We need a fixed indoor 12 kV vacuum circuit breaker for the feeder cubicles our customers put into small substations and factory switchrooms. It has to carry 630 A, break 25 kA, hold 25 kA for 4 s with a 63 kA peak, and pass 42 kV for a minute and 75 kV impulse to IEC 62271-100. The rooms are dusty and sometimes damp, so allow 20 mm of creepage per kV, and 120 mm of air round bare live metal. Aim for 10,000 operations.

The cubicle exists already, so its interfaces are given. Four M12 bolts hold the base on 520 x 275 mm. Phases are 210 mm apart. The terminals face the rear, 71 mm behind the rear bolts and 237 and 512 mm above the base, each taking one M16 bolt through a 10 mm bar. The earth lug, M12, goes on the right side. The disconnector's linkage turns through 18 degrees on the left, about a line 479 mm above the base and 50 mm behind the front bolts. While it is turned we must not be able to close, and while we are closed it must not turn. Stay within 700 mm wide, 520 deep, 620 high and 120 kg.

Control supply is 220 V, AC or DC. After a closing, the breaker must be ready to close again within 10 s, and an electric trip must still work at 70% voltage. With the supply dead, one person at the front must still be able to close it and trip it, and see its position and its count of operations. We'll build 2,000 a year. We're a switchgear works; bear in mind that our deburring tumbler won't take large panels, and that our welded frames move by half a millimetre or so.

**Design reasoning**

**What 63 kA and 210 mm ask for**

The peak current sets the contact force. If each pair of contacts touches at one spot of about 1 mm radius, the current squeezing through it pushes them apart with 1e-7 x 63,000² x ln(28/1) = 1.3 kN. I hold them with 2,400 N. The same peak pulls neighbouring poles sideways with 0.866 x 2e-7 x 63,000² x 0.5 m / 0.21 m = 1,640 N.

For the poles I compare bare interrupters between insulating plates with interrupters cast into resin. A bottle with two ceramics of 70 mm offers only about 140 mm of outside creepage, and 12 kV in a dusty room wants 240 mm. So each bottle goes into a cast epoxy column, with 2 mm of silicone between them to take up the difference in expansion. Ribs lengthen the path outside. Inside, a skirt hangs free round the hollow, and the groove behind it opens downward, so dust doesn't settle there.

The contacts open by 11 mm, and the drive goes on for 3.5 mm to squeeze ten disc springs from 1,500 to 2,400 N. Slanted slots in the copper cups behind the contacts make an axial magnetic field, which keeps the arc diffuse. The moving stem is joined to the lower terminal by a loop of 0.05 mm copper foils in two packs of 45 x 5 mm. That is 450 mm², or 1.4 A/mm² at 630 A. At 25 kA it is 56 A/mm², which heats the foils by about 90 K in 4 s. A sliding contact would take less room, but would need grease and wear allowance for 10,000 strokes.

**Closing with the supply dead**

A solenoid or magnetic actuator would have few pieces, but a person can't close it without a supply. A spring that either a motor or a hand can charge does both jobs.

The disc springs take 3 x 1,950 N x 3.5 mm = 20 J. The opening spring rises from 430 to 800 N over 34 mm and takes another 21 J. The closing spring works on a crank of 26 mm radius, so it stretches by 52 mm, from 410 to 2,130 N: about 65 J, or 1.6 times the need. A cam on the same shaft presses a roller on a needle bearing, which turns the main shaft by about 42 degrees. Cranks, links and levers under the poles lift the three insulating rods. The cam's long flank squeezes the disc springs while the closing spring pulls hardest, and a flywheel carries it through.

A 32 rpm gear motor drives the chain wheel through 26:54 gears and a 15:30 chain, at 7.7 rpm. One full turn, the longest recharge, takes 7.8 s at that speed. The hand crank drives the same shaft through a worm and a roller clutch; the worm locks itself, so the crank can't kick back. After a closing the chain wheel needs a full turn, which is 2 x 32 = 64 turns of the crank.

A roller on the main shaft is caught by a latch that rests on a half shaft by 1.5 mm. A button or a coil turns the half shaft and the latch passes its flat. Closing works alike, with a prop under the cam shaft's roller. A relay stops repeated closing under a held command.

The cubicle's linkage turns a rod on top, which presses a pin down in front of an arm on the closing shaft and opens a switch in the closing circuit. With the breaker closed, another arm stands 2 mm under a dog on that pin, so the rod stops after about 3 degrees.

**Levers that don't slip**

The latch can strike the main shaft with about 300 N m. A 6 mm cross pin in a 25 mm shaft would see 300/0.025 = 12 kN at each of its two sections, 24 kN against its 26 kN strength. I hob splines of module 1 with 28 teeth instead. Six levers and two journal sleeves slide onto them, and a set screw in a dimple only stops each moving sideways. The shaft is 42CrMo4, the levers 12 mm C45 plate.

**A welded frame that carries bearings**

A cast housing 566 mm wide would need a large tool and would still have to be bored. I fold one 3 mm S235 shell into top, back and pole shelf, and set it on a floor, two side plates and four 6 mm partitions. Laser-cut tenons place the main walls. Because the frame moves in welding, bearing seats are bored and reamed afterwards. Those of shafts and axles can be reached straight from the side; eleven plugs close most of the tool holes on the right. Lever tubes get 0.75 mm of end play at each side.

At 2,000 a year, most flat steel pieces are laser-cut and shafts and pins turned; the link pins and axles are also hardened and ground. The gear case is die-cast without slides, so its walls all draft one way. The fascia, buttons and board box are moulded in ABS. Poles and rods number 6,000 each and are pressure-gelled in closed moulds. End cups and the shields at bellows and fixed end are drawn, and the bottles vacuum-brazed. I buy the gear motor, chain, rolling bearings, one-way clutches, disc springs, damper, switches and counter.

**Order of assembly**

Weld, bore and coat the frame. Fit bushes and pole levers, hold the cranks in their bays, and push the main shaft through from the right. Then come rocker, coils, cam shaft, latches and gear case. The closing spring is hooked in slack, the opening spring against a pull of about 200 N, and both are drawn up by their bolts, the closing spring only once the cover is on. The auxiliary switch, counter and board follow, then the complete poles from above, the terminal strip, the interlock's rod and the cover.

**Check against the brief**

- Mounting, phase spacing, terminals, earth thread and linkage position: met as given.
- Size: met. 624 mm wide from interlock rod to earth bolt, 462 deep over the terminal bolts (472 with the bars on) and 553 high.
- Mass: met on paper. The sum over the pieces is about 102 kg. The first one gets weighed.
- Air: met outside, with 210 - 45 = 165 mm between terminals and 146 mm down to the shelf. Met inside the pole too, but closely. When it is closed the rod has risen by 11 mm, and if its epoxy ended level with the earthed spring cup, only about 114 mm would lie between the cup and the heads of the link's screws. So the epoxy reaches 8 mm further down past the cup, for at least 114 + 8 = 122 mm. The impulse test must show whether that holds.
- Creepage: I estimate 245 mm inside the pole against 240, which is tight. Both this and the outer path are to be measured on the first casting, and skirt or ribs made deeper if one falls short.
- 42 kV, 75 kV, heating at 630 A, 25 kA breaking, 25 kA for 4 s with its 63 kA peak, and 10,000 operations: to be tested.
- Ready again within 10 s: met at 220 V, with 7.8 s on DC and about 7.8/0.9 = 8.7 s on AC, where the bridge's mean voltage is a tenth lower. Missed on AC at 85% supply, the standard's lower limit: about 8.7/0.85 = 10.2 s. The motor or its gears must be made faster.
- 220 V, AC or DC: met; motor and both coils are fed through rectifiers.
- Trip at 70% voltage: I estimate 49 N at the coil on DC against 36 N needed. AC may leave only 0.9² x 49 = 40 N; to be tested on both.
- Closing and tripping by hand, position flag and counter at the front: met.
- Interlock: missed at small angles. A turned linkage soon opens the closing circuit, but blocks the button only after about 10 degrees. The closed breaker stops the linkage only after about 3 of its 18 degrees, so it is to be tried with the cubicle's disconnector. Both gaps must shrink; how far has to be worked out against the main shaft's overswing and the frame's half millimetre, and the buyer asked what play may stay.
- 2,000 a year: the processes suit it; costs are not worked out.
- Tumbler: shell, floor, side plates and cover don't fit it, so their edges are brushed by hand while the sheets are still flat. The shop sets up a bench for that before the first frame.

Weak spots, all still open:

- The crank's grip sweeps 14 mm below the base, so the breaker must stand at the front edge of its shelf. The buyer has to say whether it does; if not, the crank's arm must be shortened by more than that.
- "Discharged" doesn't mean slack: the closing spring may still pull with 1,250 N, and two bolts reached from under the floor must be let out before any work on the mechanism. That can't stay so: the front cover needs a catch that opens only once the spring is discharged and they are let out, though every such job then starts from below. The anchor alone mustn't free it: let up by 55 mm, at 33 N/mm, it leaves a charged spring pulling with 2,130 - 55 x 33 = 315 N.
- Opening releases about 41 J into a damper rated at 41 J, so friction and the stop bolt are the only margin. A damper with a higher rating must be chosen.
- The earth current passes through about 640 mm² of steel sheet round its boss, counted outside a 4 mm weld. At 21.7 kA for 4 s that sheet would rise by some 250 K if no heat left it, so it needs its own test, and a thicker plate round the boss if weld or sheet suffers.

**Next**

1. Work out the cover's catch, the interlock's gaps, the stronger damper and the faster charging.
2. Draw them: the model that follows has none of these yet.
3. Build one with them all and run the tests left open above. Release it for production only once it has passed them.

design.py (build123d, millimetres) builds the pieces and their assembly, and ends with product, the parts list, where each made piece names the folder of its shop programs. Its other words: bodies: what moves as one, the first standing still; joins: how the copies of a body hold; joints: a tree, each at 0 in the pose drawn; after: joints that move first; stops: copies that meet at the end of a range; loops: pins that close a linkage; couples: gears, screws, belts and cables; followers: pushed along until they touch; springs: their two ends; order: each copy with the way it comes from, and how far; show: about six seconds of the product at work; stands: false if it is held, hung or bolted down; mounted: what a wall, door or bench holds; yearly: how many are made in a year; spec: the ratings, loads, sizes and flows of such a product; drives: what moves each axis; tools: tool points with their payload; harnesses: wires and cables with their ends, holds and runs, cut to length; fills: oil, gas, sand, potting or vacuum in a vessel, not drawn. Part 1 of 8:

FILE: design.py
"""Fixed indoor vacuum circuit breaker, 12 kV 630 A 25 kA, with embedded poles and a motor-charged spring mechanism.

x runs from the pole axes to the fascia, y along the row of poles. Places in the mechanism are (x, z), and
angles count from +x toward +z. Flat pieces are drawn in that view, about their own pivot.
"""
import itertools
import math

from build123d import *


def polar(radius, angle, centre=(0, 0)):
    return (centre[0] + radius * math.cos(math.radians(angle)), centre[1] + radius * math.sin(math.radians(angle)))


def heading(a, b):
    return math.degrees(math.atan2(b[1] - a[1], b[0] - a[0]))


def rel(point, origin):
    return (point[0] - origin[0], point[1] - origin[1])


def off(origin, step, angle=0):
    """The place a step away from origin, with the step turned by angle."""
    return polar(math.hypot(*step), heading((0, 0), step) + angle, origin)


def knee(a, from_a, b, from_b, side):
    """The place at given distances from a and b: left (1) or right (-1) of the line from a to b."""
    span = math.dist(a, b)
    return polar(from_a, heading(a, b) + side * math.degrees(math.acos((from_a**2 + span**2 - from_b**2) / (2 * from_a * span))), a)


# Fits
RUN = 0.05  # off a shaft or pin that runs in a reamed hole or a bush
PRESS, HEAVY_PRESS = 0.025, 0.04  # on a pin that is pressed into a reamed hole
SLIP = 0.03  # off a seat that slides into a bearing, and over which hubs are threaded
SIDE_PLAY, END_PLAY = 0.25, 0.75  # at each side, between machined faces and between the welded frame's walls
ROOT_FILLET, RELIEF_R = 0.5, 0.6  # in the corners of what is moulded or hardened
CLEAR = {3: 3.4, 4: 4.5, 5: 5.5, 6: 6.6, 8: 9, 10: 11, 12: 13}
SETTING_HOLE = 4.5  # round an M3 screw: coils and microswitches are set by 0.75 each way
THREAD_PITCH = {3: 0.5, 4: 0.7, 5: 0.8, 6: 1, 8: 1.25, 10: 1.5, 12: 1.75, 16: 2, 20: 1.5, 42: 1.5}
FINE_PITCH = 1.5
NUTS, THIN_NUTS, LOCK_NUTS = {3: 2.4, 4: 3.2, 6: 5.2, 8: 6.8}, {8: 4, 12: 6, 20: 10}, {3: 4, 4: 5, 6: 6}  # thread: height
WELD_NUTS, WELD_NUT_HOLE, WELD_NUT_PILOT = {4: (9, 3.5), 5: (10, 4)}, {4: 6, 5: 7}, 0.7  # DIN 929: thread: across flats, height
RUN_OUT, DRILL_ANGLE = 3, 140  # a blind hole is drilled so many pitches deeper than its thread

# Frame
WIDTH, HEIGHT, SHEET, BEND_R = 566, 440, 3, 3
REAR_X, SLOPE_X, BACK_X, FRONT_X = -88, 91, 143, 308.5
SHELF_Z, KNEE_Z = 68, 224
TOP_LIP, FLOOR_LIP = 25, 22
SIDE_Y = 270  # inner face of the side plates
CORNER_CUT = 5
BRUSHED_R = 0.3  # shell, floor, side plates and cover: cut edges are brushed round in the flat, and drawn square
WALL, WALL_FRONT = 6, 302  # partitions
WALL_Y = (-141, -49, 43, 172)  # their left faces: control | trip | transmission | charging | spring bay
CENTRE_BAY = WALL_Y[2] - WALL_Y[1] - WALL
CHARGING_BAY = WALL_Y[3] - WALL_Y[2] - WALL
LIFT_HOLE, LIFT_D = (172, 403), 35
PIN_ACCESS, PIN_ACCESS_D = (-6, 40), 20
PIVOT_ACCESS_D, CAM_ACCESS_D, SHAFT_ACCESS_D = 17, 36, 12.5
REAMER_WAY, BORING_WAY = 16, 60  # from the right to every seat that is finished after welding; plugs close them
SPARE_HOLES, SPARE_D = ((221, 365), (270, 207), (189, 182), (270, 157), (220, 62)), 5  # for optional releases
TOP_HOLE = (224, -190)
BOSSES, BOSS_D, BOSS_L, BOSS_M = ((-48.5, 55), (21.5, 55)), 18, 10, 8
EARTH_AT, EARTH_D, EARTH_L, EARTH_M = (200, 50), 60, 12, 12
FIXINGS = [(x, y) for x in (-40, 235) for y in (-260, 260)]  # four M12 on 520 x 275
FIXING_M, PAD = 12, (30, 24, 12)
PAD_HOLE = FIXINGS[-1][1] - SIDE_Y + PAD[1] / 2
BRACKET_X, BRACKET_Y = (32, 88), 6.5  # lever brackets between floor and shelf
# Tenons place partitions, side plates and lever brackets in slots that the laser cuts with the holes of floor and shell
TENON_L, TENON_H, TENON_PLAY, TENON_SLACK = 30, 2.5, 0.3, 1  # the floor's slots are longer by the slack, for the shell's folds
FLOOR_TENONS, BACK_TENONS, BRACKET_TENON = (125, 270), (260, 400), 55
SHELF_BAR_X, SHELF_BAR_W, SHELF_BAR_T = (-82, 88), 30, 10  # under the poles' bolts
WALL_WINDOW, WALL_WINDOW_AT = (64, 38), (146, 35)  # lightens each partition, and lets the torch at its foot
NUT_NOTCH = (36, 8)  # in the first partition, under the interlock's bracket
CLEVIS_WINDOW, CLEVIS_WINDOW_X, FLOOR_WINDOW_R = (70, 56), -10, 10  # openings in the floor for spanners and pliers
PIN_WINDOW, PIN_WINDOWS = (130, 70), [(15, -97), (15, 105)]
SOCKET_ACCESS_D, DAMPER_ACCESS_D = 26, 40
GUIDE_BOSS_D, GUIDE_BOSS_H, GUIDE_BOSS_HOLE = 40, 11, 34  # on the shelf, for the plungers' bushes
COUNTER_BAR_W, COUNTER_BAR_T, PIN_GUIDE_W, PIN_GUIDE_R = 16, 4, 24, 9

# Cover and fascia
COVER_T, COVER_FLANGE, COVER_BOTTOM, COVER_SIDE_Z = 1.5, 10, 4, (23, 415)
COVER_X = FRONT_X + COVER_T
HOOK_X, HOOK_Y, HOOK_W, HOOK_L = 290, 233, 40, 8
HOOK_SLOT_X, HOOK_SLOT = HOOK_X + 2, (5, HOOK_W + 2)
COVER_SCREWS = [(-264, 15), (264, 15)]
FASCIA_W, FASCIA_Z = 360, (14, 440)
FASCIA_EDGE, FASCIA_CROWN, FASCIA_WALL = 14, 24, 3
FLAG_Z, COUNTER_Z, CHARGE_FLAG_Y = 360, 303, 108
WINDOWS = [(0, FLAG_Z, 52, 23), (CHARGE_FLAG_Y, FLAG_Z, 52, 23), (0, COUNTER_Z, 40, 11)]  # y, z, wide, high
WINDOW_DEPTH = 10
BUTTON_Y, BUTTON_Z, BUTTON_D = 70, 226, 28
BUTTON_FACE, BUTTON_HEAD, BUTTON_STEM, BUTTON_STROKE = 21, 10, 6, 8
DISH_D, DISH_DEPTH, WELL_WALL = 46, 5, 2
BUTTON_SKIN, BUTTON_WALL, BUTTON_BOSS = 2.5, 1.4, 4.5
GATE_FLAT, GATE_FLAT_DRAFT = 0.4, 0.6  # on the button's skirt, so that the gate's vestige clears the well
BUTTON_CLIP = -BUTTON_HEAD - BUTTON_STROKE - WELL_WALL
CRANK_Y, CRANK_Z, CRANK_HOLE, CRANK_SLEEVE_END = 155, 161, 28, 1
FASCIA_SCREWS = [(y, z) for y in (-165, 165) for z in (45, 235, 400)]
FASCIA_BOSS_R, FASCIA_PILOT, FASCIA_PILOT_L = 4, 3.1, 11
STEM_ACCESS_D = 20  # in the cover

# Pole
PITCH = 210
POLES = (-PITCH, 0, PITCH)
LOWER_Z, TERMINAL_SPACING = 237, 275
UPPER_Z = LOWER_Z + TERMINAL_SPACING
BODY_L, BODY_W, SHOULDER_Z, SHOULDER_R = 120, 110, 510, 9
FOOT_X, FOOT_W, FOOT_TOP = (-88, 72), 120, 116
FOOT_R, FOOT_EDGE_R, FOOT_ROOT_R, BLEND_R = 10, 3.5, 1.2, 4
GUSSET_H, GUSSET_T = 20, 6
VENT_X, VENT_W, VENT_H = (-55, 38), 56, 4
NOSE_X, NOSE_D, NOSE_STEP = -109, 74, -90
DOME_X, DOME_R = 3, 41
BULGE_X, BULGE_TOP, BULGE_EDGE_R = -83, 235, 7
RIBS, RIB_PITCH, RIB_TOP = 5, 14, 181
RIB_X, RIB_DEPTH, RIB_CREST_R = -93, 9, 3
FOOT_RIBS, FOOT_RIB_X, FOOT_RIB_T = (102, 88), -99, 13
SEAM_X, SEAM_W, SEAM_H = -4, 0.8, 0.3
CROWN_MARK_D, CROWN_MARK_H = 30, 0.4  # left by the mould's vent plug
CAVITY_D, CAVITY_DRAFT = 81, 0.5  # where the flexible link lies
SCREW_POCKET, LOOP_POCKET = (-38, 62, 227), (5, CAVITY_D, 280)  # x, diameter, top: for the link's screws and for its loop
SKIRT_Z, SKIRT_T, SKIRT_GAP = (152, 204), 3.6, 4.5  # hangs free all round the hollow: 245 of creepage, against 240 for 12 kV
SKIRT_EDGE_R, SKIRT_ROOT_R = 1.2, 2
FOOT_BOLTS, FOOT_M = [(x, y) for x in (-70, 54) for y in (-44, 44)], 10
INSERT_D, INSERT_L, INSERT_THREAD, INSERT_GROOVE = 18, 30, 20, (16, 12, 5)  # grooves are root, start and width
TERMINAL_D, TERMINAL_X, TERMINAL_M, TERMINAL_DEPTH = 45, -111, 16, 35  # bar joint: one M16, for a bar 10 thick
TERMINAL_FLAT, TERMINAL_GROOVE, UPPER_END, LOWER_END = 15, (41, -99, 6), 22, -47
PLUG_SEAT, PLUG_D, PLUG_L, PLUG_HEAD = 18, 20, 4, (25, 3)  # over the stem screw

# Vacuum interrupter
GAP, WIPE = 11, 3.5
STROKE = GAP + WIPE
CERAMIC_D, CERAMIC_BORE, CERAMIC_L = 88, 76, 70
RING_Z, RING_T, RING_COLLAR, RING_BORE = 377, 2, 4, 68
CUP_D, CUP_H, CUP_T, CUP_R = 84, 13, 1.5, 6  # cups and ring are of an alloy that shrinks as the ceramic does
BOTTLE_BOTTOM, BOTTLE_TOP = RING_Z - CERAMIC_L - CUP_H, RING_Z + RING_T + CERAMIC_L + CUP_H
CUP_HOLE, STEM_D, STEM_COLLAR = 35, 28, 40
STEM_ACROSS, STEM_M, STEM_THREAD = 24, 12, 27
CONTACT_Z, CONTACT_D, CONTACT_T = 384, 56, 4  # face of the fixed contact
CONTACT_SPIGOT, CONTACT_SLOT_W, CONTACT_SLOT_ROOT, CONTACT_SLOT_ANGLE = 1, 2, 15, -21
SUPPORT_D, SUPPORT_WAIST, SUPPORT_FLANGE = 24, 10, 2
COIL_CUP_H, COIL_CUP_WALL, COIL_CUP_FLOOR = 18, 7, 6
COIL_SLOTS, COIL_SLOT_W, COIL_SLOT_TILT = 6, 1.5, 60
COIL_CUP_BORE, COIL_SLOT_Z, COIL_SLOT_L = CONTACT_D - 2 * COIL_CUP_WALL, 13, 24
SPIGOT_D, SPIGOT_L = 20, 3
SHIELD_D, SHIELD_T, SHIELD_L = 72, 1, 92  # 7 from the contacts, and 8.5 from the shields at its ends
BELLOWS_D, BELLOWS_BORE, BELLOWS_L = 48, 36, 43
BELLOWS_TOP = BOTTLE_BOTTOM + CUP_T + BELLOWS_L
HOOD_D, HOOD_H, HOOD_T, HOOD_R = 53, 20, 1, 2.5
END_SHIELD_Z = 453
END_CUP = (CUP_D, CUP_H, CUP_T, CUP_R, CUP_HOLE)
HOOD = (HOOD_D, HOOD_H, HOOD_T, HOOD_R, STEM_D)
GUIDE_L, GUIDE_FLANGE, GUIDE_T, GUIDE_PLAY = 18, 62, 3, 0.4
GUIDE_STUDS, GUIDE_M, GUIDE_HOLE = [polar(25, angle) for angle in (60, 180, 300)], 4, 5  # they hold the guide, and take its twist
WELD_STUD_L, WELD_STUD_FLANGE = 12, (5.5, 1)  # ISO 13918 PT; welded to the end cup before the bottle is brazed
SLEEVE_T, SLEEVE_MOUTH = 2, 68
SLEEVE_Z = BOTTLE_BOTTOM - SLEEVE_T

# Flexible link: a loop that lies across the stroke, from the lower terminal round the rod's nut to the end of the moving stem
LINK_Z = LOWER_Z - TERMINAL_FLAT  # underside of the lower terminal
FOILS, FOIL_W, PACK_T, PACK_GAP = 100, 45, 5, 1
FOIL_T = 2 * PACK_T  # two packs, one inside the other, 450 mm2: 25 kA for 4 s heat them from 90 to 183 C
FOIL_R, FOIL_BEND_X, FOIL_X, FOIL_CORNER = 14, 15, (-65, -16), 15  # the stroke strains its foils of 0.05 by under 0.1%
FOIL_WINDOW, FOIL_FRONT_R = 33, 38
FOIL_SCREWS, FOIL_M, FOIL_THREAD = [(-56, -9.5), (-56, 9.5)], 8, 20
STEM_Z = LINK_Z + 2 * FOIL_R + FOIL_T  # end of the open moving stem
STEM_FLATS = (STEM_ACROSS, STEM_Z, BOTTLE_BOTTOM + GUIDE_L + 2 - STEM_Z)  # flats are across, start and length
PRESSURE_WASHER, STEM_WASHER = (30, 13, 6), (29, 13, 3)  # DIN 7349 and DIN 6796: 40 N m press the stem's end with 38 MPa
STEM_NUT_L, STEM_NUT_Z = 36, STEM_Z - FOIL_T - PRESSURE_WASHER[2] - STEM_WASHER[2]
STEM_STUD_L, STEM_STUD_SEAT = 60, 24  # a key holds the stud while its nut is tightened, and spares the bellows

# Insulating rod and contact spring
ROD_Z, ROD_CORE, ROD_SKIRT, ROD_NECK = (76, 204), 38, 62, 30  # the neck rises into the link's window
ROD_MOUTH = 48  # the epoxy hangs 8 below the spring cup, round the guide boss: 122 of air to the link's screws in the closed pole
SHED_D, SHED_Z, SHED_PITCH, SHEDS = 72, 140, 13, 5
STUD_D, STUD_Z, STUD_TOP, STUD_THREAD = 22, 152, STEM_NUT_Z - STEM_NUT_L, 17
STUD_GROOVE, STUD_FLATS, STUD_RELIEF = (17, 162, 10), (19, 178, 12), (9.4, STUD_TOP, 3)
SPRING_CUP_D, SPRING_CUP_Z, SPRING_CUP_BORE = 50, (84, 130), 40.5
RETAINER_M, RETAINER_T = 42, 8
SPRING_CUP_THREAD, SPRING_CUP_GROOVE, SPRING_CUP_FLATS = RETAINER_T + 3, (47, 110, 6), (46, SPRING_CUP_Z[0], 22)
RETAINER_FLANGE, RETAINER_RELIEF, SPANNER_HOLE, SPANNER_CIRCLE = 2, (39.7, 0, 2.5), (3, 4), 33
PLUNGER_D, PLUNGER_Z, PLUNGER_THREAD = 25, 49, 21
PLUNGER_FLATS = (22, PLUNGER_Z, 5)  # they stay under the bush
COLLAR_D, COLLAR_T = 40, 5
CLEVIS_D, CLEVIS_TOP = 24.5, 41
CLEVIS_M, CLEVIS_THREAD, CLEVIS_RELIEF = 12, 24, (9.7, CLEVIS_TOP, 2.5)  # fine pitch: half a turn sets the overtravel by 0.75
FORK_BELOW, FORK_ABOVE, FORK_SLOT = 11, 12.5, 3  # the slot takes the lever's arc, and 1.2 each way for the welded frame
DISC_D, DISC_BORE, DISC_T = 40, 20.4, 1.5  # DIN 2093 B40
DISCS, STACK_L = 10, 22.5  # 1500 N as fitted, 2400 N closed
STACK_Z = SPRING_CUP_Z[0] + RETAINER_T + COLLAR_T
PILOT_END = STACK_Z + STACK_L + WIPE + 3.5  # floor of the bore that guides the plunger's tip

# Main shaft and pole linkage
MAIN, SHAFT_D, PLATE = (165, 122), 25, 12
# Involute splines, module 1 x 28, carry the levers: the latch's blow of 300 N m presses their flanks with 50 MPa.
SPLINE_MODULE, SPLINE_TEETH, SPLINE_PLAY, SPLINE_Y = 1, 28, 0.05, 218
SPLINE_D, SPLINE_BORE, SPLINE_ROOM = SPLINE_MODULE * (SPLINE_TEETH + 2), 26.5, 0.2
HUB_SCREW_M, HUB_SCREW_L, HUB_SCREW_ANGLE = 6, 8, 90  # it stands in a dimple, and only holds the hub along the shaft
DIMPLE_D, DIMPLE_DEPTH, DIMPLE_ANGLE = 6.5, 2.5, 118
MAIN_JOURNAL_D, MAIN_JOURNAL_L, MAIN_SLEEVE_Y = 35, 18, 21.5  # sleeves over the splines run in the middle partitions
LINK_T, PIN_D, HUB_R, EYE_R = 5, 10, 20, 11
PIVOT, ROD_PIN, LEVER_ARM = (74, 31), (0, 24), 91
LEVER_HUB_R, ROD_EYE_R = 16, 9
CRANK_R, CRANK_ANGLE, POLE_LINK = 28, -30, 64
CRANK_PIN = polar(CRANK_R, CRANK_ANGLE, MAIN)
LEVER_PIN = knee(PIVOT, LEVER_ARM, CRANK_PIN, POLE_LINK, -1)
ROD_ARM = math.dist(PIVOT, ROD_PIN)
LEVER_SWING = math.degrees(math.asin((ROD_PIN[1] + STROKE - PIVOT[1]) / ROD_ARM) - math.asin((ROD_PIN[1] - PIVOT[1]) / ROD_ARM))
SWING = CRANK_ANGLE - heading(MAIN, knee(MAIN, CRANK_R, polar(LEVER_ARM, heading(PIVOT, LEVER_PIN) - LEVER_SWING, PIVOT), POLE_LINK, 1))
LINK_Y = PLATE / 2 + SIDE_PLAY
LINK_GRIP = 2 * (LINK_Y + LINK_T + SIDE_PLAY)
LEVER_GRIP = 2 * (BRACKET_Y + WALL + END_PLAY)
BEARING_D, BEARING_W, BEARING_RING = 47, 12, 32  # 6005
HOUSING_WALL, HOUSING_MOUTH, HOUSING_LIP, HOUSING_FLOOR = 6.5, 3, 2, 2
HOUSING_FIT = 0.02  # N7
BEARING_HOLE = BEARING_D + 0.5
CAP_D, CAP_T = 52, 2
CAP_WALL, CAP_SLOT, CAP_SLOTS = 1.4, 4, (0, 60, 120)
ARM_R, ARM_ANGLE, TAIL_ANGLE = 50, 22, 178
ARM_PIN, TAIL_PIN = polar(ARM_R, ARM_ANGLE, MAIN), polar(CRANK_R, TAIL_ANGLE, MAIN)
LATCH_ARM_Y, OPENING_STUD_Y = -125, -PITCH - PLATE / 2
OPENING_Y, OPENING_D, OPENING_WIRE = -235, 36, 5.3
OPENING_PIN = polar(55, 3, MAIN)  # the spring's lever is longest in the open breaker, which it holds on the stop with 8 N m to spare
OPENING_ANCHOR = (160, 345)  # the eye of the bolt behind the lifting hole, which sets the opening speed
EYE_BOLT_M, EYE_BOLT_L, BOLT_EYE_D, BOLT_EYE_W = 8, 50, 18, 9  # DIN 444
SPRING_BRACKET_Z = 361
STOP_TOE, STOP_TOE_R, STOP_Y, DAMPER_Y = polar(34, 200, MAIN), 8, 72, 112
STOP_M, STOP_BOLT_L = 12, 60  # it sets the contact gap
DAMPER_BAR_Z, DAMPER_BAR_W, DAMPER_BAR_T, DAMPER_PRESSED = 62, 36, 20, 11.5  # the bolt stops it 1 short of its end
DAMPER_M, DAMPER_L, DAMPER_OUT = 20, 79, 22.5

# Cam shaft and charging
CAM = (236, 263)
CHARGE_ANGLE = 190  # ten degrees past dead centre
BACKSTOP_D, BACKSTOP_W, BACKSTOP_RING = 52, 15, 34  # CSK25: after its stroke the cam can't swing back into the roller's way
BACKSTOP_HOLE = BACKSTOP_D + 0.5
CAM_HOUSING_L, CAM_HOUSING_SPIGOT = 21, 3  # both seats open to the right: one bar bores them, and one ram fills them
BACKSTOP_FIT = 0.015  # n6: its seat carries the torque
# The cam's shoulder closes the gap quickly, and its long flank squeezes the contact springs while the closing spring pulls hardest.
CAM_BASE, CAM_SHOULDER, CAM_FLANK, CAM_NOSE, CAM_HOLLOW = 22, 15, 43, 4, 8  # radii
CAM_DWELL, CAM_UNDERCUT, CAM_SHOULDER_ANGLE = (-55, -69), 7, 35  # angles
CAM_OVER, ROLLER_R = 1, 14
ROCKER, ROCKER_L = (168, 209), 68
ROLLER = knee(ROCKER, ROCKER_L, CAM, CAM_BASE + ROLLER_R + 0.5, -1)
DRIVE_LINK = math.dist(ROLLER, ARM_PIN)
ARM_CLOSED = polar(ARM_R, ARM_ANGLE - SWING, MAIN)
ROLLER_CLOSED = knee(ROCKER, ROCKER_L, ARM_CLOSED, DRIVE_LINK, 1)
CAM_TOP = round(math.dist(CAM, ROLLER_CLOSED) - ROLLER_R + CAM_OVER, 1)
FLANK_CENTRE = polar(CAM_TOP - CAM_FLANK, CAM_DWELL[0])
SHOULDER_CENTRE = polar(CAM_FLANK - CAM_SHOULDER, CAM_SHOULDER_ANGLE, FLANK_CENTRE)
ROCKER_Y = LINK_Y + LINK_T + SIDE_PLAY
ROLLER_GRIP = 2 * (ROCKER_Y + LINK_T + SIDE_PLAY)
TUBE_D, TUBE_HUB_R = 16, 14
CLOSING_ANCHOR, CLOSING_Y, CLOSING_D, CLOSING_WIRE = (CAM[0], 32), 230, 60, 9
# After a closing the flywheel runs on, and the backstop holds it up to 85 degrees past dead centre, with 1250 N and 38 of stretch left
# in the spring. Two bolts draw the spring's anchor bar down on its bosses; before any work they let it up by 55, which leaves it slack.
ANCHOR_HEX, ANCHOR_L, ANCHOR_NECK, ANCHOR_BOLTS = 17, 104, 14, (-44, 44)
ANCHOR_M, ANCHOR_BOLT_L = 8, 80
ANCHOR_BOSS_D, ANCHOR_WELL_D, ANCHOR_WELL = 30, 21, 9  # the bolts' heads lie above the floor's underside
THROW, THROW_PIN_D, THROW_SPIGOT = 26, 25, 12
THROW_BEARING, THROW_RACE, THROW_RING_W = (24, 12, 14), 16, 13  # NA4901-2RS: outside, bore, width; its inner race; its outer ring
SHEAVE_D, SHEAVE_ROOT, SHEAVE_GROOVE_R = 41, 35, 5  # it passes through the spring's hook
SPRING_CRANK_Y, SPRING_CRANK_T = 182, 15
FLYWHEEL_R, FLYWHEEL_SPREAD, FLYWHEEL_CORNER = 69, 68, 6
THROW_ANGLE = heading(CAM, CLOSING_ANCHOR)
THROW_PIN = polar(THROW, THROW_ANGLE, CAM)
CARRIER_Y = 76
PAWL_T, PAWL_R, PAWL_ANGLE, STUD_PIN_D = 8, 36, 9, 8
RATCHET_Y, RATCHET_R, RATCHET_ROOT = 89.7, 24, 19.5
RATCHET_L, RATCHET_NECK, WHEEL_SEAT = 30, 37.5, 36
HOOK_ANGLE, PAWL_TAIL, PAWL_POST = 53, (14, -14), polar(31, 45)  # with the pawl's pivot on +x
PAWL_RAMP, PAWL_THROAT, PAWL_CLEAR = HOOK_ANGLE + 17, HOOK_ANGLE - 22, 1.5
PAWL_BACK = [(polar(31, PAWL_THROAT), 8), (polar(30, HOOK_ANGLE + 2), 7)]  # centres and radii
STUD_EYE_R, POST_EYE_R, FINGER_R = 9, 6, 4  # of pawls and levers
KNOCK_OUT = polar(58, 182, CAM)  # frees the pawl 6 degrees past dead centre, where the spring gives 5 N m against 1 of friction
CHAIN_PITCH, CHAIN_ROLLER, TOOTH_W = 9.525, 6.35, 5  # ISO 606 06B-1
CHAIN_Y, CHAIN_LINKS, CHAIN_PIN = 112, 52, (3.28, 13.5)  # the connecting link's clip faces away from the gear's lid
WHEEL_TEETH, PINION_TEETH = 30, 15
WHEEL_TIPS, WHEEL_HOLES = 95, [polar(31, angle) for angle in (30, 150, 270)]  # it is clamped through the holes while its teeth are cut
FLAG_CAM_Y, FLAG_CAM_LOBE, FLAG_CAM_NOSE, FLAG_CAM_PEAK = 121.5, 21, 8, 194

# Charging gear: places count from the sprocket's shaft, and heights from the partition that carries the case
MODULE, PRESSURE_ANGLE, BACKLASH = 1.5, 20, 0.15
WORM_D, WORM_THREAD = 22, 28
WORM_HUB, WORM_TEETH, WORM_Z = 18, 32, WALL_Y[3] - CRANK_Y
WORM_CENTRES, WORM_LEAD, LEAD_ANGLE = (WORM_D + MODULE * WORM_TEETH) / 2, math.pi * MODULE, math.degrees(math.atan(MODULE / WORM_D))
WORM_TIPS = WORM_D + 2 * MODULE
WORM_CHAMFER = (WORM_TIPS - WORM_HUB) / 2
GEAR_TEETH, GEAR_W, GEAR_HUB = 54, 10, 58
MOTOR_TEETH, MOTOR_PINION_W, MOTOR_PINION_HUB, MOTOR_PINION_L = 26, 11, 20, 18.5
MOTOR = (0, -MODULE * (GEAR_TEETH + MOTOR_TEETH) / 2)
CHAIN_CENTRES = 138.6
CHAIN_ANGLE = math.degrees(math.asin((CRANK_Z - WORM_CENTRES - CAM[1]) / CHAIN_CENTRES))
GEARBOX = polar(CHAIN_CENTRES, CHAIN_ANGLE, CAM)
CASE_WALL, CASE_STEP, CASE_RIM = 3, 29.5, 46
CASE_DRAFT, CASE_STOCK, CASE_FILLET, LID_T = 1.5, 0.5, 1.5, 5
WORM_ROOM, WORM_ROOM_TOP, GEAR_ROOM = 28, 51, 44
PINION_ROOM, ROOM_R, EAR_R = 23, 5, 6
CASE_SCREWS, LID_SCREWS, LID_DOWELS = [(0, 58), (-24, -24), (24, -24)], [(-20, 60), (39, 54), (-36, -50), (36, -50)], [(-50, 0), (0, -89)]
DOWEL_D, DOWEL_L = 4, 12
DOWEL_SLOT = (DOWEL_D + 1, DOWEL_D + RUN)  # long, wide: the first dowel places the lid, and the second only keeps it from turning
CASE_M, LID_M, CASE_THREAD, LID_GUARD = 6, 5, 12, (42, 74)
MOTOR_D, MOTOR_L, MOTOR_GEARS_L = 56, 140, 52
MOTOR_FLANGE, MOTOR_PILOT, MOTOR_SHAFT, MOTOR_NOTCH = (60, 6), (44, 1.5), 12, 62
MOTOR_SCREWS, MOTOR_M = [polar(35, angle) for angle in range(45, 360, 90)], 4
LEAD_BUSH_ANGLE, LEAD_BUSH_Z, LEAD_BUSH_D, LEAD_BUSH_R = 190, 125, 10, 30
SPROCKET_BORE, SHAFT_COLLAR = 15, 24
CLUTCH_BORE, CLUTCH_D, CLUTCH_W = 20, 26, 16  # HF2016
FREEWHEEL_D, FREEWHEEL_W = 47, 14  # CSK20
WHEEL_HUB_D, WHEEL_RING_W = 32, 3  # the wheel runs on the shaft at both sides of its clutch: on a ring, and on its hub
SPROCKET_T, SPROCKET_HUB, SPROCKET_L, SPROCKET_TIPS = 5.3, 34, 25, 49.7
KEY_W, KEY_L, KEY_FLOOR = 5, 16, 4.5
HAND_SHAFT_D, HAND_SHAFT_X, HAND_HEX_L, GEAR_PIN = 12, (-35, 65), 10, 4  # on its hexagon the crank clears the fascia by 4

# Releases
HALF_SHAFT, CLOSING_SHAFT = (260, 147), (285, 198)
RELEASE_D, RELEASE_T, RELEASE_HUB = 12, 8, 10
CLOSING_TURN, TRIP_TURN, HALF_SHAFT_SET = 17.5, 33, 27  # the latch rests on the half shaft by 1.5, and passes after 16 degrees
RELEASE_ROOT_R, TRIP_ARM, BUTTON_TOE_R = 7, 30, 7
BUTTON_GAP, LATCH_GAP = 1, 0.8  # idle stroke of the buttons; the latch's room beside the half shaft, as it passes and as it resets
STEM_TIP_X = CLOSING_SHAFT[0] + BUTTON_TOE_R + BUTTON_GAP
SMALL_ROLLER_R, HOLD_R = 9, 36
NEEDLE_CUP_D, NEEDLE_FIT, NEEDLE_PLAY = 14, 0.015, 0.005  # HK1012 in N6, on h5: the rollers throw latch and prop however dry they stand
PROP_GAP, PROP_CORNER, PROP_SPREAD = 0.2, 2, 3
HOLD_ROLLER = knee(CLOSING_SHAFT, math.sqrt(math.dist(CAM, CLOSING_SHAFT) ** 2 - HOLD_R**2), CAM, HOLD_R, 1)  # charged
HOLD_ANGLE, PROP_ANGLE = heading(CAM, HOLD_ROLLER) - CHARGE_ANGLE, heading(CLOSING_SHAFT, HOLD_ROLLER)
LATCH_TILT = ARM_ANGLE - SWING
LATCH, LATCH_PAWL = off(ARM_CLOSED, (-8, 80), LATCH_TILT), off(ARM_CLOSED, (1.5, 52), LATCH_TILT)
LATCH_STOP, LATCH_TURN, LATCH_T, LATCH_PAWL_Y = polar(24, 100, LATCH), 14, 4, -109
LATCH_FACE, LATCH_RAKE = 12, (2, 10)  # the tip that rests on the half shaft: its length, and the fall and angle of its end
LATCH_TOE, LATCH_FLANK, LATCH_EYE_R = (-3, 7), 42, 8  # the pawl, from the roller: its toe's corners and its straight flank
LATCH_CROOK, LATCH_ELBOW, LATCH_ELBOW_R = (4, -14), (1, -18), 5  # from the finger with which it rests on the latch's tube
TRIP_ROCKER, TRIP_TOE = (286, 282), (269.1, 171)
TRIP_ROCKER_W, TRIP_ROCKER_NECK, TRIP_ROCKER_BEND = 12, 24, 66
POST_D, SHORT_POST = 5, 20
LONG_POST, POST_GROOVE, POST_NECK = 30, 4, 3.8
RETURN_SPAN, RETURN_D, RETURN_WIRE = 40, 6.2, 0.7  # the loops are too small to slip off the posts
CLOSING_POST, TRIP_POST, RETURN_Y = polar(25, PROP_ANGLE, CLOSING_SHAFT), polar(20, 0, HALF_SHAFT), 59
STOP_PIN_D, STOP_PIN_L, STOP_EYE_R = 8, 30, 8  # each lever's pin swings in a slot of its partition, and takes the coil's blow
CLOSING_STOP, TRIP_STOP = polar(20, 95, CLOSING_SHAFT), polar(30, 0, HALF_SHAFT)
LATCH_POST = off(ARM_CLOSED, (20, 28), LATCH_TILT)
DRIVE_POST = off(CAM, PAWL_POST, PAWL_ANGLE)
CLOSING_HOOK, TRIP_HOOK = polar(RETURN_SPAN, PROP_ANGLE - 90, CLOSING_POST), polar(RETURN_SPAN, -90, TRIP_POST)
LATCH_HOOK, DRIVE_HOOK = polar(RETURN_SPAN, -105, LATCH_POST), knee(CAM, PAWL_R, DRIVE_POST, RETURN_SPAN, 1)
YOKE_L, YOKE_W, YOKE_H, YOKE_T = 52, 36, 38, 3
COIL_AXIS = 21
COIL_D, BOBBIN_D, BOBBIN_FLANGE, ARMATURE_D = 33, 19, 1.5, 16
PUSH_D, CORE_L, COIL_STROKE, PUSH_OUT = 5, 16, 8, 8
POLE_CONE_D, POLE_CONE_L = 15, 6  # conical pole faces: 70 N at the start of the stroke, and 49 N at 70% of the voltage; tripping takes 36 N
COIL_SCREWS = [(2, -11), (2, 11)]
COIL_TURNS, COIL_WIRE, COIL_AMPS = 5000, 0.21, 1.1  # 200 ohms at 220 V DC, for 50 ms
COIL_TOE_R = 5
TAB_W, TAB_T = 2.8, 0.8  # DIN 46244
TAB_X, TAB_SEAT, TAB_OUT = 6, 5, 10
TAB_BOSS_W, TAB_BOSS_TOP, LEAD_OUT_D = 20, 25, 1
CLOSING_COIL = (CLOSING_SHAFT[0] - COIL_TOE_R - 0.1 - PUSH_OUT - YOKE_L / 2, 170)
TRIP_COIL = (HALF_SHAFT[0] - COIL_TOE_R - 0.1 - PUSH_OUT - YOKE_L / 2, 127)

# Closing lock: in the closed breaker its dog stands under an arm of the closing shaft, so that the spring can't be fired idle
DOG_PIVOT, DOG_TURN = (290, 130), 10
DOG_W, DOG_NECK, DOG_CORNER = 6, 16, 1
DOG_ARM, DOG_LIP, DOG_ROOM, DOG_GAP = 26, 4, 7, 0.7
DOG_REACH = math.sqrt(math.dist(DOG_PIVOT, CLOSING_SHAFT) ** 2 - DOG_ARM**2)  # the load passes through the pivot
DOG_SEAT = knee(CLOSING_SHAFT, DOG_ARM, DOG_PIVOT, DOG_REACH, -1)
DOG_TOE_R, DOG_HOLLOW_R, DOG_HOLLOW = 4, 6, (255, 146)
DOG_TOE = polar(EYE_R + DOG_TOE_R + 0.1, 80, ARM_PIN)  # the open breaker's drive crank lifts it
DOG_POST = polar(35, 130, DOG_PIVOT)
DOG_HOOK = polar(RETURN_SPAN, heading(DOG_PIVOT, DOG_POST) + 90, DOG_POST)

# Coil springs: outside, wire, active coils, free length
CLOSING_SPRING = (CLOSING_D, CLOSING_WIRE, 15.25, 226)  # hooks crossed; 410 N as fitted on dead centre, 2130 N charged: 65 J
OPENING_SPRING = (OPENING_D, OPENING_WIRE, 25.25, 196)  # hooks crossed; 430 N open, 800 N closed: with the contact springs 41 J
LATCH_SPRING = (6.8, 1, 25, 37)  # 16 to 28 N: the pawl is home 5 ms before the cam lets the roller go
RETURN_SPRING, ARMATURE_SPRING = (RETURN_D, RETURN_WIRE, 32, 32.5), (8, 0.6, 7, 21)
BUTTON_SPRING, LOCK_SPRING = (14, 1, 3, 19), (10, 1, 15, 64)

# Flags, switches and board
FLAG_SHAFT, FLAG_SHAFT_D = (274, FLAG_Z), 8
FLAG_HUB_R, FLAG_R, FLAG_W = 7, 30, 52
FLAG_PIN, FLAG_EYE_R = polar(CRANK_R, TAIL_ANGLE, FLAG_SHAFT), 7
FLAG_WALL, FLAG_DRAFT, FLAG_START, FLAG_SPREAD = 2.8, 0.55, -22, 90
FLAG_LOBE, FLAG_LOBE_R, THIN = polar(36, -45), 4, 3
AUX_SIZE, AUX_L, AUX_SCREWS = 48, 80, [(-18, -18), (18, 18)]
DECKS, FIRST_DECK = 10, 12
DECK_PITCH, AUX_ROW, AUX_POCKET = 7, 11, (9, 6, 5.5)
CHARGE_PIVOT, CHARGE_TOE_R, CHARGE_TURN, CHARGE_FACE_X = (180, 300), 5, 9.2, 304
CHARGE_FACE_Z, CHARGE_FLANGE = (-33, 13), 12  # the face's edges count from the window
CHARGE_HUB_R, CHARGE_TOE_ROOTS = 13, [(-14, 11), (14, 14)]
CHARGE_LEVER_Y, SWITCH_ARM, SWITCH_ANGLE, SWITCH_PIN_L = 129.5, 56, 24, 40
SWITCH_T, SWITCH_PLUNGER, SWITCH_HOLES, SWITCH_PRESS = 10.3, (6.3, 10.75), [(-11.1, 5.15), (11.1, -5.15)], 1.9  # V3
SWITCH_TABS, SWITCH_TAB = {"COM": ((-9, -15.9), -90), "NO": ((21.9, -1.5), 0), "NC": ((21.9, 4.5), 0)}, (9, 0.5, 4.8)  # tip and heading
SWITCH_TILT = SWITCH_ANGLE + CHARGE_TURN + 180
SWITCH_AT = off(polar(SWITCH_ARM, SWITCH_ANGLE + CHARGE_TURN, CHARGE_PIVOT),
                (-SWITCH_PLUNGER[0], SWITCH_PRESS - SWITCH_PLUNGER[1] - POST_D / 2), SWITCH_TILT)
SWITCH_BODY = (27.8, 15.9)
COUNTER_X, COUNTER_SIZE = 298, (24, 42, 26)
COUNTER_EARS, COUNTER_BAR_Z, COUNTER_PIVOT = 30, 296, (303, 311)
BOX_SCREWS = [(269, 402), (199, 312), (269, 222)]
BOX_X, BOX_Z, BOX_DEPTH = (212, 298), (232, 392), 32
BOX_WALL, BOX_R, BOX_DRAFT = 2.4, 4, 0.6
BOX_RIB, BOX_RIB_T, BOX_RIBS, BOX_RIB_PITCH = 3, 1.2, (4, 3), (20, 49)
BOX_EAR_R, BOX_EAR_ROOT_R, BOX_EAR_L = 6, 10, 24
BOX_BOSS, BOARD_BOSS = (4, 3.1), (3.2, 2.3)  # radius, pilot hole
BOARD_T, BOARD_R, BOARD_STAND, BOARD_GAP = 1.6, 2, 10, 6
SOCKET_X, SOCKET_Z = 27, -27  # the board's two sockets, from its middle
BOARD_INSET, BOARD_HOLE_D = 11, 3.2
BOARD_SCREWS = list(itertools.product(*[(low + BOARD_INSET, high - BOARD_INSET) for low, high in (BOX_X, BOX_Z)]))

# Interlock, hand crank and terminal strip on top
LOCK, LOCK_D, LOCK_Y, LOCK_FLAT = (185, 479), 10, (-328, -50), 3.5
LOCK_BRACKET_Y, LOCK_BRACKET_W, LOCK_FOOT, LOCK_T = (-271, -110), 30, 31, 2.5
LOCK_SCREWS = [(-7.5, 22), (7.5, 22)]
LOCK_LEVER_W, LOCK_LEVER_TILT, LOCK_LEVER_BEND, LOCK_LEVER_LEGS = 16, 35, 23, (8, 29, 21)
LOCK_PIN, LOCK_PIN_D, LOCK_PIN_Z = (221, -58), 6, (296, 528)
LOCK_NUT_Z, LOCK_STROKE = 494.9, 12
LOCK_THREAD_Z, LOCK_LEVER_M, LOCK_CENTRE_D = 488, 4, 4
LOCK_TURN, LOCK_SLOT = 18, (2.6, 17)  # the slot's ends from the lever's tip
LOCK_GUIDE_Z, BLOCK_TIP = 310, (229, 289)
# The pin carries a dog. In the closed breaker an arm of the flag shaft stands under it, so that the rod can't be turned;
# as soon as the pin goes down, the dog lets a switch open the closing circuit
LOCK_DOG, LOCK_DOG_HEEL, LOCK_DOG_Z, LOCK_DOG_PIN = (35, 16, 8), 6, 371, 2
LOCK_ARM_Y, LOCK_ARM_GAP, LOCK_SWITCH_REACH, LOCK_SWITCH_PRESS = -66, 2, 25, 1.6
LOCK_SWITCH_AT = (LOCK_PIN[0] + LOCK_SWITCH_REACH - SWITCH_PLUNGER[0], LOCK_DOG_Z + LOCK_DOG[2] + SWITCH_PLUNGER[1] - LOCK_SWITCH_PRESS)
CRANK_ARM, CRANK_W, CRANK_T = 163, 18, 4
CRANK_HEAD_D, CRANK_NECK_R, SOCKET_SPIGOT = 24, 20, 16
SOCKET_D, SOCKET_L, SOCKET_HEX = 18, 26, 10
GRIP_D, GRIP_L, GRIP_NOSE, SPINDLE_D = 24, 45, 8, 8
FLUTE_R, FLUTE_L, FLUTE_ANGLES = 0.7, 34, (-11, 11, 169, 191)
SOCKET_PLAY, SOCKET_DEPTH, SOCKET_PILOT = 0.2, 14, (10.4, 17)
GRIP_Z, GRIP_BORE, GRIP_TAPER, GRIP_BUSH_L = CRANK_T + 1, 16, 0.01, 24
JOURNAL_D, SPINDLE_HEAD, RIVET_HEAD = 10, (14, 3), (10.5, 1.2)
RAIL_X, RAIL_W, RAIL_H = 226, 28, 10  # the channel that slide-on blocks of this kind are made for; it is no DIN rail
RAIL_T, RAIL_R, RAIL_Y = 1.5, 0.4, (-44, 282)
RAIL_SCREWS = (-20, 120, 255)
BLOCK_PITCH, BLOCK_W, BLOCK_H = 10, 30, 25
BLOCK_NECK, LIP_PLAY = 20, 0.25  # the blocks slide on with room beside and under each of the rail's lips
BLOCKS, BLOCK_Y, END_STOP_T = 30, -33, 7
BLOCK_POCKET, BLOCK_STEP = (10, BLOCK_PITCH - 2, 13), (3, 5)
END_POCKET, END_POCKET_PITCH, END_SCREW_WELL = (7, 3, 7), (18, 9), (5, 6)
STRIP_COVER_T, STRIP_COVER_LEG, STRIP_COVER_TOP, STRIP_COVER_RIB_X = 1.2, 5, 5, 3.5
STRIP_RIDGE, STRIP_RIDGE_X = 0.8, 7  # along the cover's top, for a marking strip
CONDUIT_AT, CONDUIT_D, CONDUIT_BORE = (178, -82), 21, 16.5
CONDUIT_H, CONDUIT_L, CONDUIT_ANGLE = 13, 72, 74
CONDUIT_PITCH, CONDUIT_ROOT, CONDUIT_GROOVE = 4, 18, 1.6
ELBOW_REACH, ELBOW_D = 26, 25
ELBOW_HOLE, ELBOW_BEAD = 20.4, (10.2, 11.4)
ELBOW_SPIGOT = [(20, -SHEET - 5, -SHEET - 2), (21.2, -SHEET - 2, -SHEET), (ELBOW_HOLE - 0.1, -SHEET, 1)]  # lead, barb and neck
STOWED_AT, STOWED_YAW, STOWED_RISE, STOWED_ROLL = (182, -255.4, 460.9), 8.5, 9.85, 12.5  # the crank as tied on for shipping
TIE_Y, TIE_W, TIE_T, TIE_BEND_R = -168, 3.6, 1.2, 0.45
TIE_HEAD, TIE_HEAD_AT = (6, 4.5), polar(LOCK_D / 2 + 2.5, 120)
TIE_TAIL, TIE_TAIL_ANGLE = 82, 166

# Control circuits and the ways for their wiring
CONTROL_VOLTS, MOTOR_AMPS, SIGNAL_AMPS = 220, 0.4, 2
INPUT_NETS = ("MOTOR_ON", "MOTOR_N", "TRIP_ON", "TRIP_N", "CLOSE_L", "CLOSE_N")
OUTPUT_NETS = ("CLOSE_COIL", "CLOSE_COIL", "MOTOR-", "MOTOR+", "TRIP-", "TRIP+", "CLOSE-", "CLOSE+", "CLOSE_OUT", "HOLD")
UPPER_WAY, LOWER_WAY, WIRE_HOLE_D = (188, 396), (205, 22), 25
GROMMET_D, GROMMET_BARB, GROMMET_BORE, GROMMET_LIP = 31, 27, 19, 2
UPPER_LACING, LOWER_LACING, LACING_D = off(UPPER_WAY, (-20, 0)), off(LOWER_WAY, (20, 0)), 6
TIE_POINTS = [(225, 318), *[(LOWER_WAY[0], z) for z in (190, 54)]]
SADDLE, SADDLE_FLOOR, SADDLE_WELL, SADDLE_SLOT, SADDLE_M = (22, 16, 9), 2, 9, (5.2, 2), 3
PE_STUD, PE_M, LUG_T, TAB_GRIP = (190, 335), 5, 0.8, 6
LOOM_X, LOOM_Y, FAN = 197, 0, 4
FANS = [(LOOM_X, LOOM_Y + k * FAN * BLOCK_PITCH) for k in range(4)]  # behind the terminal strip; every second is tied down

UP = (Align.CENTER, Align.CENTER, Align.MIN)
DOWN = (Align.CENTER, Align.CENTER, Align.MAX)
HUB = (0, 0)
E_CLIPS = {4: (9, 0.7), 5: (11, 0.7), 6: (12, 0.7), 8: (16, 1), 9: (18.5, 1.1)}  # DIN 6799: groove: outside, thickness
CIRCLIP_GROOVE, CIRCLIP_T = 23.9, 1.2  # DIN 471 25
BORE_CLIP_GROOVE, BORE_CLIP_T = 49.5, 1.75  # DIN 472 47
BUSH_FLANGE, BUSH_OVERSIZE = 1, 0.06  # of a wrapped bush before it is pressed in
# bore: outside, length, flange, its thickness
BUSHES = {8: (10, 7.5, 15, BUSH_FLANGE), 12: (14, 7, 20, BUSH_FLANGE), 15: (17, 9, 23, BUSH_FLANGE),
          25: (28, 11.5, 35, 1.5), 35: (39, 16, 47, 2)}
BUSH_SEAT = {inside: sizes[0] for inside, sizes in BUSHES.items()}


def outline(*rounds):
    """A face of straight lines and arcs, led anticlockwise round (centre, radius) pairs: 0 is a corner, negative a hollow."""
    ways = []
    for (a, from_r), (b, to_r) in zip(rounds, rounds[1:] + rounds[:1]):
        lean = (from_r - to_r) / math.dist(a, b)
        ways.append(heading(a, b) - 90 + (math.copysign(90, lean) if abs(lean) > 1 - 1e-9 else math.degrees(math.asin(lean))))
    edges = []
    for k, (centre, radius) in enumerate(rounds):
        if radius:
            turn = (ways[k] - ways[k - 1]) % math.copysign(360, radius)
            edges.append(Edge.make_three_point_arc(*(polar(radius, ways[k - 1] + share * turn, centre) for share in (0, 0.5, 1))))
        next_centre, next_radius = rounds[(k + 1) % len(rounds)]
        start, end = polar(radius, ways[k], centre), polar(next_radius, ways[k], next_centre)
        if math.dist(start, end) > 1e-6:
            edges.append(Edge.make_line(start, end))
    return Face(Wire(edges))


def folded(corners, thickness, radius):
    """The section of bent sheet that lies to the left of a line of corners."""
    near, far = [(corners[0], 0)], [(polar(thickness, heading(*corners[:2]) + 90, corners[0]), 0)]
    for a, b, c in zip(corners, corners[1:], corners[2:]):
        turn = (heading(b, c) - heading(a, b) + 180) % 360 - 180
        face = radius + thickness if turn > 0 else -radius
        centre = polar(face / math.cos(math.radians(turn / 2)), heading(a, b) + 90 + turn / 2, b)
        near.append((centre, face))
        far.append((centre, thickness - face))
    return outline(*near, (corners[-1], 0), (polar(thickness, heading(*corners[-2:]) + 90, corners[-1]), 0), *far[::-1])


def half_section(*corners):
    """The (radius, z) section of a turned piece."""
    with BuildSketch(Plane.XZ) as section:
        Polygon(*corners, align=None)
    return section.sketch


def holes(diameter, *places):
    """Round holes in the sketch at hand."""
    with Locations(*places):
        Circle(diameter / 2, mode=Mode.SUBTRACT)


def bore(diameter, place=(0, 0, 0), way=(0, 0, 1), depth=None):
    """A hole in the piece at hand: right through, or from place along way."""
    with Locations(Plane(place, z_dir=way)):
        Cylinder(diameter / 2, depth or 2 * WIDTH, align=UP if depth else Align.CENTER, mode=Mode.SUBTRACT)


def drilled(diameter, place, way, depth, point=DRILL_ANGLE):
    """A blind hole that ends in the drill's point."""
    bore(diameter, place, way, depth)
    with Locations(Plane(place, z_dir=way).offset(depth)):
        Cone(diameter / 2, 0, diameter / 2 / math.tan(math.radians(point / 2)), align=UP, mode=Mode.SUBTRACT)


def tap_drill(size, pitch=None):
    return math.ceil(round(10 * (size - (pitch or THREAD_PITCH[size])), 1)) / 10


def tapped(size, place, way, depth, pitch=None):
    """A blind thread, coarse if it has no pitch, and the core hole that runs on beyond it."""
    drilled(tap_drill(size, pitch), place, way, depth + RUN_OUT * (pitch or THREAD_PITCH[size]))
    bore(size, place, way, depth)


def cross_hole(diameter, z, angle):
    bore(diameter, (0, 0, z), (*polar(1, angle), 0))


def groove(root, z, width):
    """A groove round the z axis of the piece at hand, from z on."""
    revolve(half_section((root / 2, z), (2 * root, z), (2 * root, z + width), (root / 2, z + width)), Axis.Z, mode=Mode.SUBTRACT)

def relief(diameter, z):
    """A half-round groove beside a shoulder of the piece at hand, in which the grinding wheel runs out."""
    with Locations((0, 0, z)):
        Torus(diameter / 2, RELIEF_R, mode=Mode.SUBTRACT)


def two_flats(across, z, length):
    """Flats toward +x and -x on the round piece at hand, from z on."""
    with Locations((-across, 0, z), (across, 0, z)):
        Box(across, across, length, align=UP, mode=Mode.SUBTRACT)


def end_rims(part):
    """The outer edges of both ends of a piece that lies along z."""
    faces = part.faces().filter_by(Plane.XY).sort_by(Axis.Z)
    return faces[0].outer_wire().edges() + faces[-1].outer_wire().edges()


def inside_corners(part):
    """The edges along which two faces meet in a notch."""
    sides = {}
    for face in part.faces():
        for edge in face.edges():
            sides.setdefault(edge, []).append(face.normal_at(edge @ 0.5))
    return ShapeList(edge for edge, normals in sides.items() if normals[0].cross(normals[-1]).dot(edge % 0.5) < -0.4)


def stop_slot(pivot, pin, swing, diameter):
    """The slot in which a pin swings about pivot, and whose ends stop it."""
    reach, start = math.dist(pivot, pin), heading(pivot, pin)
    first, last = sorted((start, start + swing))
    corner = diameter / 2 - 0.5
    return outline(*[(off(pivot, (reach + out, along), angle), corner)
                     for out, along, angle in ((-1, -0.5, first), (1, -0.5, first),
                                               (1.5, 0, (first + last) / 2), (1, 0.5, last), (-1, 0.5, last))])


# Frame

SLOPE_ANGLE = heading((SLOPE_X, SHELF_Z), (BACK_X, KNEE_Z))
INNER_BREAK = (SLOPE_X + SHEET * math.tan(math.radians(SLOPE_ANGLE / 2)), SHELF_Z - SHEET)
INNER_KNEE = (BACK_X + SHEET, KNEE_Z - SHEET * math.tan(math.radians(45 - SLOPE_ANGLE / 2)))
INNER_BACK = [(BACK_X + SHEET + CORNER_CUT, HEIGHT - SHEET), (BACK_X + SHEET, HEIGHT - SHEET - CORNER_CUT), INNER_KNEE, INNER_BREAK]
POLE_BOLTS = [(x, pole + y) for pole in POLES for x, y in FOOT_BOLTS]
ANCHOR_BOSSES = [(CLOSING_ANCHOR[0] + x, CLOSING_Y) for x in ANCHOR_BOLTS]
TRIP_AXLES, CENTRE_AXLES, CHARGING_AXLES = [LATCH, LATCH_STOP, TRIP_ROCKER], [ROCKER, DOG_PIVOT], [KNOCK_OUT, CHARGE_PIVOT]
TRIP_SEATS, CENTRE_SEATS = [HALF_SHAFT, FLAG_SHAFT, *TRIP_AXLES], [CLOSING_SHAFT, *CENTRE_AXLES]
PLUGGED = TRIP_SEATS + CENTRE_SEATS + CHARGING_AXLES
WALL_MIDDLES = [y + WALL / 2 for y in WALL_Y]
BRACKET_SLOTS = [(BRACKET_TENON, pole + way * (BRACKET_Y + WALL / 2)) for pole in POLES for way in (-1, 1)]
BRACKET_SCREWS = [(LOCK[0] + x, y + way * along) for y, way in zip(LOCK_BRACKET_Y, (1, -1)) for x, along in LOCK_SCREWS]


def tenons(places, angle=0):
    """Tenons on the edge of the sketch at hand."""
    with Locations(*places):
        Rectangle(TENON_L, 2 * TENON_H, angle)


def mortises(places, thickness=WALL, slack=0):
    """The slots for tenons, along x in the sketch at hand."""
    with Locations(*places):
        Rectangle(TENON_L + TENON_PLAY + slack, thickness + TENON_PLAY)


def make_frame_shell():
    with BuildPart() as shell:
        with BuildSketch(Plane.XZ):
            add(folded([(FRONT_X, HEIGHT - TOP_LIP), (FRONT_X, HEIGHT), (BACK_X, HEIGHT), (BACK_X, KNEE_Z),
                        (SLOPE_X, SHELF_Z), (REAR_X, SHELF_Z), (REAR_X, SHEET)], SHEET, BEND_R))
        extrude(amount=WIDTH / 2, both=True)
        with Locations(*[(FRONT_X, way * WIDTH / 2, HEIGHT - TOP_LIP) for way in (-1, 1)]):
            Box(4 * SHEET, 2 * COVER_T + 1, TOP_LIP - SHEET - BEND_R, align=UP, mode=Mode.SUBTRACT)  # the cover's flanges pass the lip
        with BuildSketch(Plane.XY.offset(SHELF_Z)):
            with Locations(*[(0, y) for y in POLES]):
                Circle(GUIDE_BOSS_HOLE / 2)
            with Locations(*POLE_BOLTS):
                Circle(CLEAR[10] / 2)
            mortises(BRACKET_SLOTS)
        extrude(amount=-SHEET, mode=Mode.SUBTRACT)
        with BuildSketch(Plane.ZY.offset(-BACK_X)):
            mortises(itertools.product(BACK_TENONS, WALL_MIDDLES))
        extrude(amount=-SHEET, mode=Mode.SUBTRACT)
        with BuildSketch(Plane.XY.offset(HEIGHT)):
            with Locations((HOOK_SLOT_X, -HOOK_Y), (HOOK_SLOT_X, HOOK_Y)):
                Rectangle(*HOOK_SLOT)  # for the cover's hooks
            for diameter, places in ((WELD_NUT_HOLE[5], BRACKET_SCREWS), (WELD_NUT_HOLE[4], [(RAIL_X, y) for y in RAIL_SCREWS]),
                                     (SADDLE_M, FANS[1::2]), (LOCK_PIN_D + 0.3, [LOCK_PIN]),
                                     (ELBOW_HOLE, [CONDUIT_AT]), (SPARE_D, [TOP_HOLE])):
                with Locations(*places):
                    Circle(diameter / 2)
        extrude(amount=-SHEET, mode=Mode.SUBTRACT)
    return shell.part
